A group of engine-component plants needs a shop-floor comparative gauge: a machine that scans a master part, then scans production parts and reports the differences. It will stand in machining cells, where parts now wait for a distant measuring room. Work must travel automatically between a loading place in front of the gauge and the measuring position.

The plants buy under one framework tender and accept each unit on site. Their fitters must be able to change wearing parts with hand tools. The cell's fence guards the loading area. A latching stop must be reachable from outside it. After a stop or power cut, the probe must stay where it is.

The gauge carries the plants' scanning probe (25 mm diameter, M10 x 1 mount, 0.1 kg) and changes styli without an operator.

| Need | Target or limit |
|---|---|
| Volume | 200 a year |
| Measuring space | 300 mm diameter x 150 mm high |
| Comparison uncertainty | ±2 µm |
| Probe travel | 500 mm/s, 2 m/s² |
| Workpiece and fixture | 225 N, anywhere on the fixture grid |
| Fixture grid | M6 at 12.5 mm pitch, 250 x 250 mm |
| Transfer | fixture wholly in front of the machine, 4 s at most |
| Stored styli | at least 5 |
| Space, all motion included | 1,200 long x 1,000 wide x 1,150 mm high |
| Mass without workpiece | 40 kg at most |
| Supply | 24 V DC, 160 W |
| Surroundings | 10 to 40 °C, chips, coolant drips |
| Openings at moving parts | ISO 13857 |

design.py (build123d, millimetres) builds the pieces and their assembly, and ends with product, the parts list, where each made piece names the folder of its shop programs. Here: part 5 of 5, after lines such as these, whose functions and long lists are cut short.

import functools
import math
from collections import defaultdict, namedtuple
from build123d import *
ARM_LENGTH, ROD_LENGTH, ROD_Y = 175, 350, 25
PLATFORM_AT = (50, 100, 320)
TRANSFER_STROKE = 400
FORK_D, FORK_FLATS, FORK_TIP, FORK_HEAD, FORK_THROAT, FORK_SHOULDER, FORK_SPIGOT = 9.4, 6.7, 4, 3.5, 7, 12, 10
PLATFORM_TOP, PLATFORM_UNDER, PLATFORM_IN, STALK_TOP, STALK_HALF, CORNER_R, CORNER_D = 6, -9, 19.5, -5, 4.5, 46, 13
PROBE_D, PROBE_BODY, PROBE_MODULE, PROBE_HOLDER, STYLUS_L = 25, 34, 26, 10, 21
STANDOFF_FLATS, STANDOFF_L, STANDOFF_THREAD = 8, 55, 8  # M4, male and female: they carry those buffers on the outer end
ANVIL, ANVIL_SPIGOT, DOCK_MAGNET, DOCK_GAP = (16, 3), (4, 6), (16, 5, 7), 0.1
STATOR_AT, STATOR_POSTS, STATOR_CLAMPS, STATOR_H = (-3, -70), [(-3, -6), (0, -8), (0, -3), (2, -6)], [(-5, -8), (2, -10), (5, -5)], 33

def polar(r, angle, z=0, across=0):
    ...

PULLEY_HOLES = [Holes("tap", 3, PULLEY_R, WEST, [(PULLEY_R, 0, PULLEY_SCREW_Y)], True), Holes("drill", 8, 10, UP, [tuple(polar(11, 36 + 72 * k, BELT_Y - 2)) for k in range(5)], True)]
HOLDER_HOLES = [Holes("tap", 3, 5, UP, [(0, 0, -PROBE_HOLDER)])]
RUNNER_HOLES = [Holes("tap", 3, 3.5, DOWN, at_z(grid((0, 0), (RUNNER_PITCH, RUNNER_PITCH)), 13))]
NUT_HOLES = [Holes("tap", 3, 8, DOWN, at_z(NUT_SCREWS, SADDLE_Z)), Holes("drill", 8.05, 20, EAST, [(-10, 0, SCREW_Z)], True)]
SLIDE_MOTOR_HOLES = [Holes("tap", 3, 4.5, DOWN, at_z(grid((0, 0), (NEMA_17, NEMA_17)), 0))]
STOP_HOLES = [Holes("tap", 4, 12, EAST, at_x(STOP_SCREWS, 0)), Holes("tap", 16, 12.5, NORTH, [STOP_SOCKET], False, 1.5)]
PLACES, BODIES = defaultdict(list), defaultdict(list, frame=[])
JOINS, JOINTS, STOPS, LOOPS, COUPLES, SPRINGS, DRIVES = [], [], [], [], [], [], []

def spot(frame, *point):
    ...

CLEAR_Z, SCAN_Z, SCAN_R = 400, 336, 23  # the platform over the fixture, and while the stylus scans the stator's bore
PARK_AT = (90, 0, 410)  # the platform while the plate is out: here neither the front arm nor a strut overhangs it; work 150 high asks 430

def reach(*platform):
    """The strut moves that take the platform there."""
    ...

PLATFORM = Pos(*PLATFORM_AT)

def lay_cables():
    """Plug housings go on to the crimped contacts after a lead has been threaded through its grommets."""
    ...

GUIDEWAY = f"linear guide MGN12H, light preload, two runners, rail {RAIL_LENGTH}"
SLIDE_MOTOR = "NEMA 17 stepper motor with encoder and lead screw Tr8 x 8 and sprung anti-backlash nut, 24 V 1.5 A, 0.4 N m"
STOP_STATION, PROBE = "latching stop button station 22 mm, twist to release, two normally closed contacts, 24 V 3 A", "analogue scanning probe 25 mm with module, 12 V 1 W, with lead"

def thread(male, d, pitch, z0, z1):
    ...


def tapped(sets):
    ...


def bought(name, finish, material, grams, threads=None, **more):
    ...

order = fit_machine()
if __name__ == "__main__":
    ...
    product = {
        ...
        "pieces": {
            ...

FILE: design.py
            "Capstan pulley": bought("timing pulley GT2, 60 teeth, bore 5", "aluminium", "aluminium 6061-T6", 19, tapped(PULLEY_HOLES)),
            "Belt": bought("timing belt GT2, 200 x 6", "black rubber", "rubber CR", 2),
            "Readhead": bought("optical encoder readhead 5 V 0.25 W, 0.2 um, with lead", "black paint", "aluminium 6061-T6", 6),
            "Scale": bought("gold-plated steel tape scale 6 x 0.2 with distance-coded reference marks, self-adhesive", "brass", "stainless steel 304", 4),
            "Scale clamp": bought("end clamp for a 6 mm tape scale", "black paint", "stainless steel 304", 0.3),
            "Rod": bought(f"carbon fibre tube 6 x 4, cut to {ROD_LENGTH - 2 * FORK_SHOULDER}", "black plastic", "carbon fibre", 8),
            "Probe body": bought(PROBE, "stainless steel", "stainless steel 304", 65, [thread(True, 10, 1, 0, 10)]),
            "Probe module": bought(PROBE, "stainless steel", "stainless steel 304", 30),
            "Holder magnet": bought("disc magnet NdFeB 6 x 2, 5 N", "nickel", "neodymium magnet", 0.4),
            "Stylus holder": bought("stylus holder M3 for the scanning probe, plated steel, with a three-point seat", "nickel", "steel C45", 8, tapped(HOLDER_HOLES)),
            "Stylus": bought("stylus M3, 21 long, 2 mm ruby ball", "stainless steel", "stainless steel 304", 1, [thread(True, 3, 0.5, 0, 3.5)]),
            "Foot": bought("levelling foot 56, M10", "black plastic", "PA6", 55, [thread(True, 10, 1.5, 17, 46)]),
            "Eye bolt": bought("lifting eye bolt DIN 580 M8", "zinc steel", "steel C45", 50, [thread(True, 8, 1.25, 0, -13)]),
            "Supply socket": bought("keyed panel socket M16 x 1.5, 4 poles, 60 V 8 A", "nickel", "brass C360", 25, [thread(True, 16, 1.5, 0, -12)]),
            "Data socket": bought("keyed panel socket M16 x 1.5, 19 poles, 60 V 1 A", "nickel", "brass C360", 25, [thread(True, 16, 1.5, 0, -12)]),
            "GLAND M16": {"bought": "GLAND M16", "finish": "black plastic"},
            "Deck grommet": bought("rubber grommet for a 16 mm hole", "black rubber", "rubber EPDM", 1),
            "Duct grommet": bought("rubber grommet for a 6 mm hole", "black rubber", "rubber EPDM", 0.3),
            "Loom clamp": bought("nylon P-clip for 7 mm cable", "black plastic", "PA6", 0.5),
            "Lead clamp": bought("nylon P-clip for 3.5 mm cable", "black plastic", "PA6", 0.3),
            "Cable mount": bought("self-adhesive cable mount for 3 mm cable", "black plastic", "PA6", 0.3),
            "Leg clip": bought("cable clip tie for 22 mm tube", "black plastic", "PA6", 1, flexible=True),
            "Rod clip": bought("cable clip tie for 6 mm tube", "black plastic", "PA6", 0.2, flexible=True),
            "Rail": bought(GUIDEWAY, "steel", "stainless steel 420", 355),
            "Runner": bought(GUIDEWAY, "steel", "stainless steel 420", 54, tapped(RUNNER_HOLES)),
            "Slide motor": bought(SLIDE_MOTOR, "black paint", "mild steel S235", 230, tapped(SLIDE_MOTOR_HOLES)),
            "Lead screw": bought(SLIDE_MOTOR, "stainless steel", "stainless steel 304", 270),
            "Lead nut": bought(SLIDE_MOTOR, "black plastic", "acetal (POM)", 7, tapped(NUT_HOLES)),
            "Home switch": bought("inductive proximity switch M8 x 1, 2 mm on all metals, 24 V 0.2 W", "nickel", "brass C360", 15, [thread(True, 8, 1, 0, 45)]),
            "Dock magnet": bought("pot magnet NdFeB 16 x 7 with an M5 thread right through, 50 N across 0.1 mm", "nickel", "neodymium magnet", 9, [thread(False, 5, 0.8, 0, DOCK_MAGNET[2])]),
            "Pinch spring": bought("stack of 14 disc springs 8 x 3.2 x 0.5, 9.8 free, 350 N at 7.75 mm", "steel", "spring steel", 2.3),
            "Buffer standoff": bought("hexagon standoff M4 x 55, male and female", "steel", "stainless steel 304", 24,
                                      [thread(True, 4, 0.7, 0, -STANDOFF_THREAD), thread(False, 4, 0.7, STANDOFF_L, STANDOFF_L - STANDOFF_THREAD)]),
            "Slide buffer": bought("rubber buffer 10 x 15, 70 Shore A, with an M4 stud", "black rubber", "rubber NBR", 2.5, [thread(True, 4, 0.7, 0, -6)]),
            "Clamp rod": bought("hardened dowel pin DIN 6325 4 x 45", "steel", "bearing steel 100Cr6", 4.4),
            "Switch nut": bought("thin nut ISO 8675 M8 x 1", "nickel", "brass C360", 3, [thread(False, 8, 1, 0, 4)]),
            "Stop box": bought(STOP_STATION, "#1e1e20 plastic", "PC", 70, tapped(STOP_HOLES)),
            "Stop button": bought(STOP_STATION, "#d0201a plastic", "PC", 15),
            "Stop socket": bought("keyed panel socket M16 x 1.5, 5 poles, 60 V 5 A", "nickel", "brass C360", 25, [thread(True, 16, 1.5, 0, -12)]),
            "Alternator": bought("workpiece: alternator housing with wound stator", "#cdbdb0 paint", "aluminium A380", 550, prop=True),
            "Winding": bought("workpiece: alternator housing with wound stator", "#7a2420 paint", "copper", 150, prop=True),
            "Ring": bought("workpiece: clutch ring", "#9a7a58 paint", "aluminium A380", 45, prop=True),
        },
        "bodies": BODIES, "joins": JOINS, "joints": JOINTS, "stops": STOPS, "loops": LOOPS, "couples": COUPLES, "springs": SPRINGS, "drives": DRIVES, "order": order,
        "tools": [{"on": "Stylus-1", "at": spot(PLATFORM, 0, 0, PLATFORM_UNDER - PROBE_BODY - PROBE_MODULE - PROBE_HOLDER - STYLUS_L), "payload_kg": 0.05}],
        "carries": [{"on": ["Fixture plate-1"], "newtons": 225}],
        # Rails: +24V, 8 A fuse, from the controller through the supply socket, on plugs of 10 A; +24V_DRIVE, 6 A, behind the stop relays, a 2 A fuse to each strut and to the slide;
        #   +24V_LOGIC, 1 A fuse; from it +12V, 0.5 A, on the head board for the probe, +5V and +3V3, 0.3 A, on each drive board, and +5V, 0.5 A, on the base board.
        # Strut motors, 1.5 A at peak: the DRV8313 on their drive board, by the motor lead; its comparator watches a 0.1 ohm shunt and cuts the bridge there.
        #   The STM32 reads that shunt too, and the Hall sensors and the readhead by a lead each; 20 mm of travel over the scale's coded marks gives it the strut's length.
        # Brakes, 0.06 A: from +24V_DRIVE by a lead to the motor's plug; a MOSFET on the drive board releases each only while its bridge runs.
        # Drive boards: RS-485 and both 24 V rails by the drive leads from the head board, and by the two looms down the rear legs to the base board and the data socket.
        # Probe: 12 V and three analogue lines by its lead along rod 2a and arm 2 to the head board, which also carries the thermistor; on by the signal loom.
        #   These four signals have a return of their own, REF, which meets GND only in the probe and carries no motor current; it has its own pin of the data socket, and the controller reads them against it.
        # Slide motor, 1.5 A: the DRV8825 on the base board, enabled only while the slide moves; its encoder and the home switch go there too, a lead each.
        # Stop buttons: latching. The fence's plugs into the box on the slide, in series with the one there; the lead in the beam's duct serves both.
        #   Each of the two chains of normally closed contacts drops one of two force-guided relays in series, which cut all four drives
        #   and lay 2.2 ohm across them; the encoders keep counting. The relays hold themselves, so releasing the button starts nothing: that takes the controller's reset pulse,
        #   which passes only if both have opened. The controller reads the rail's state at the data socket.
        # Without +24V_DRIVE the three brakes close, and the platform stays where it stopped. The slide is level and needs none: at the gauging end its magnet holds it.
        #   In the working volume, 300 across and 150 high, the springs in the arms carry the platform to within 3 N, keep every rod in tension, and leave 10 N at most to a strut; 2.5 m/s2 asks 7 N more.
        "cables": lay_cables(),
        "show": [{"move": reach(*PLATFORM_AT[:2], CLEAR_Z), "seconds": 0.5}, {"move": {"transfer": TRANSFER_STROKE, **reach(*PARK_AT)}, "seconds": 1},
                 {"move": {"transfer": 0, **reach(90, -90, CLEAR_Z)}, "seconds": 1}, {"move": reach(*STATOR_AT, CLEAR_Z), "seconds": 0.5}, {"move": reach(*STATOR_AT, SCAN_Z), "seconds": 0.4},
                 *({"move": reach(*(Vector(*STATOR_AT, SCAN_Z) + polar(SCAN_R, a))), "seconds": 0.15} for a in range(0, 361, 45)),
                 {"move": reach(*STATOR_AT, CLEAR_Z), "seconds": 0.4}, {"move": reach(*PLATFORM_AT[:2], CLEAR_Z), "seconds": 0.6}, {"move": reach(*PLATFORM_AT), "seconds": 0.4}],
        "spec": {"grams": 33000,
                 "volts": 24, "watts": 160},
    }
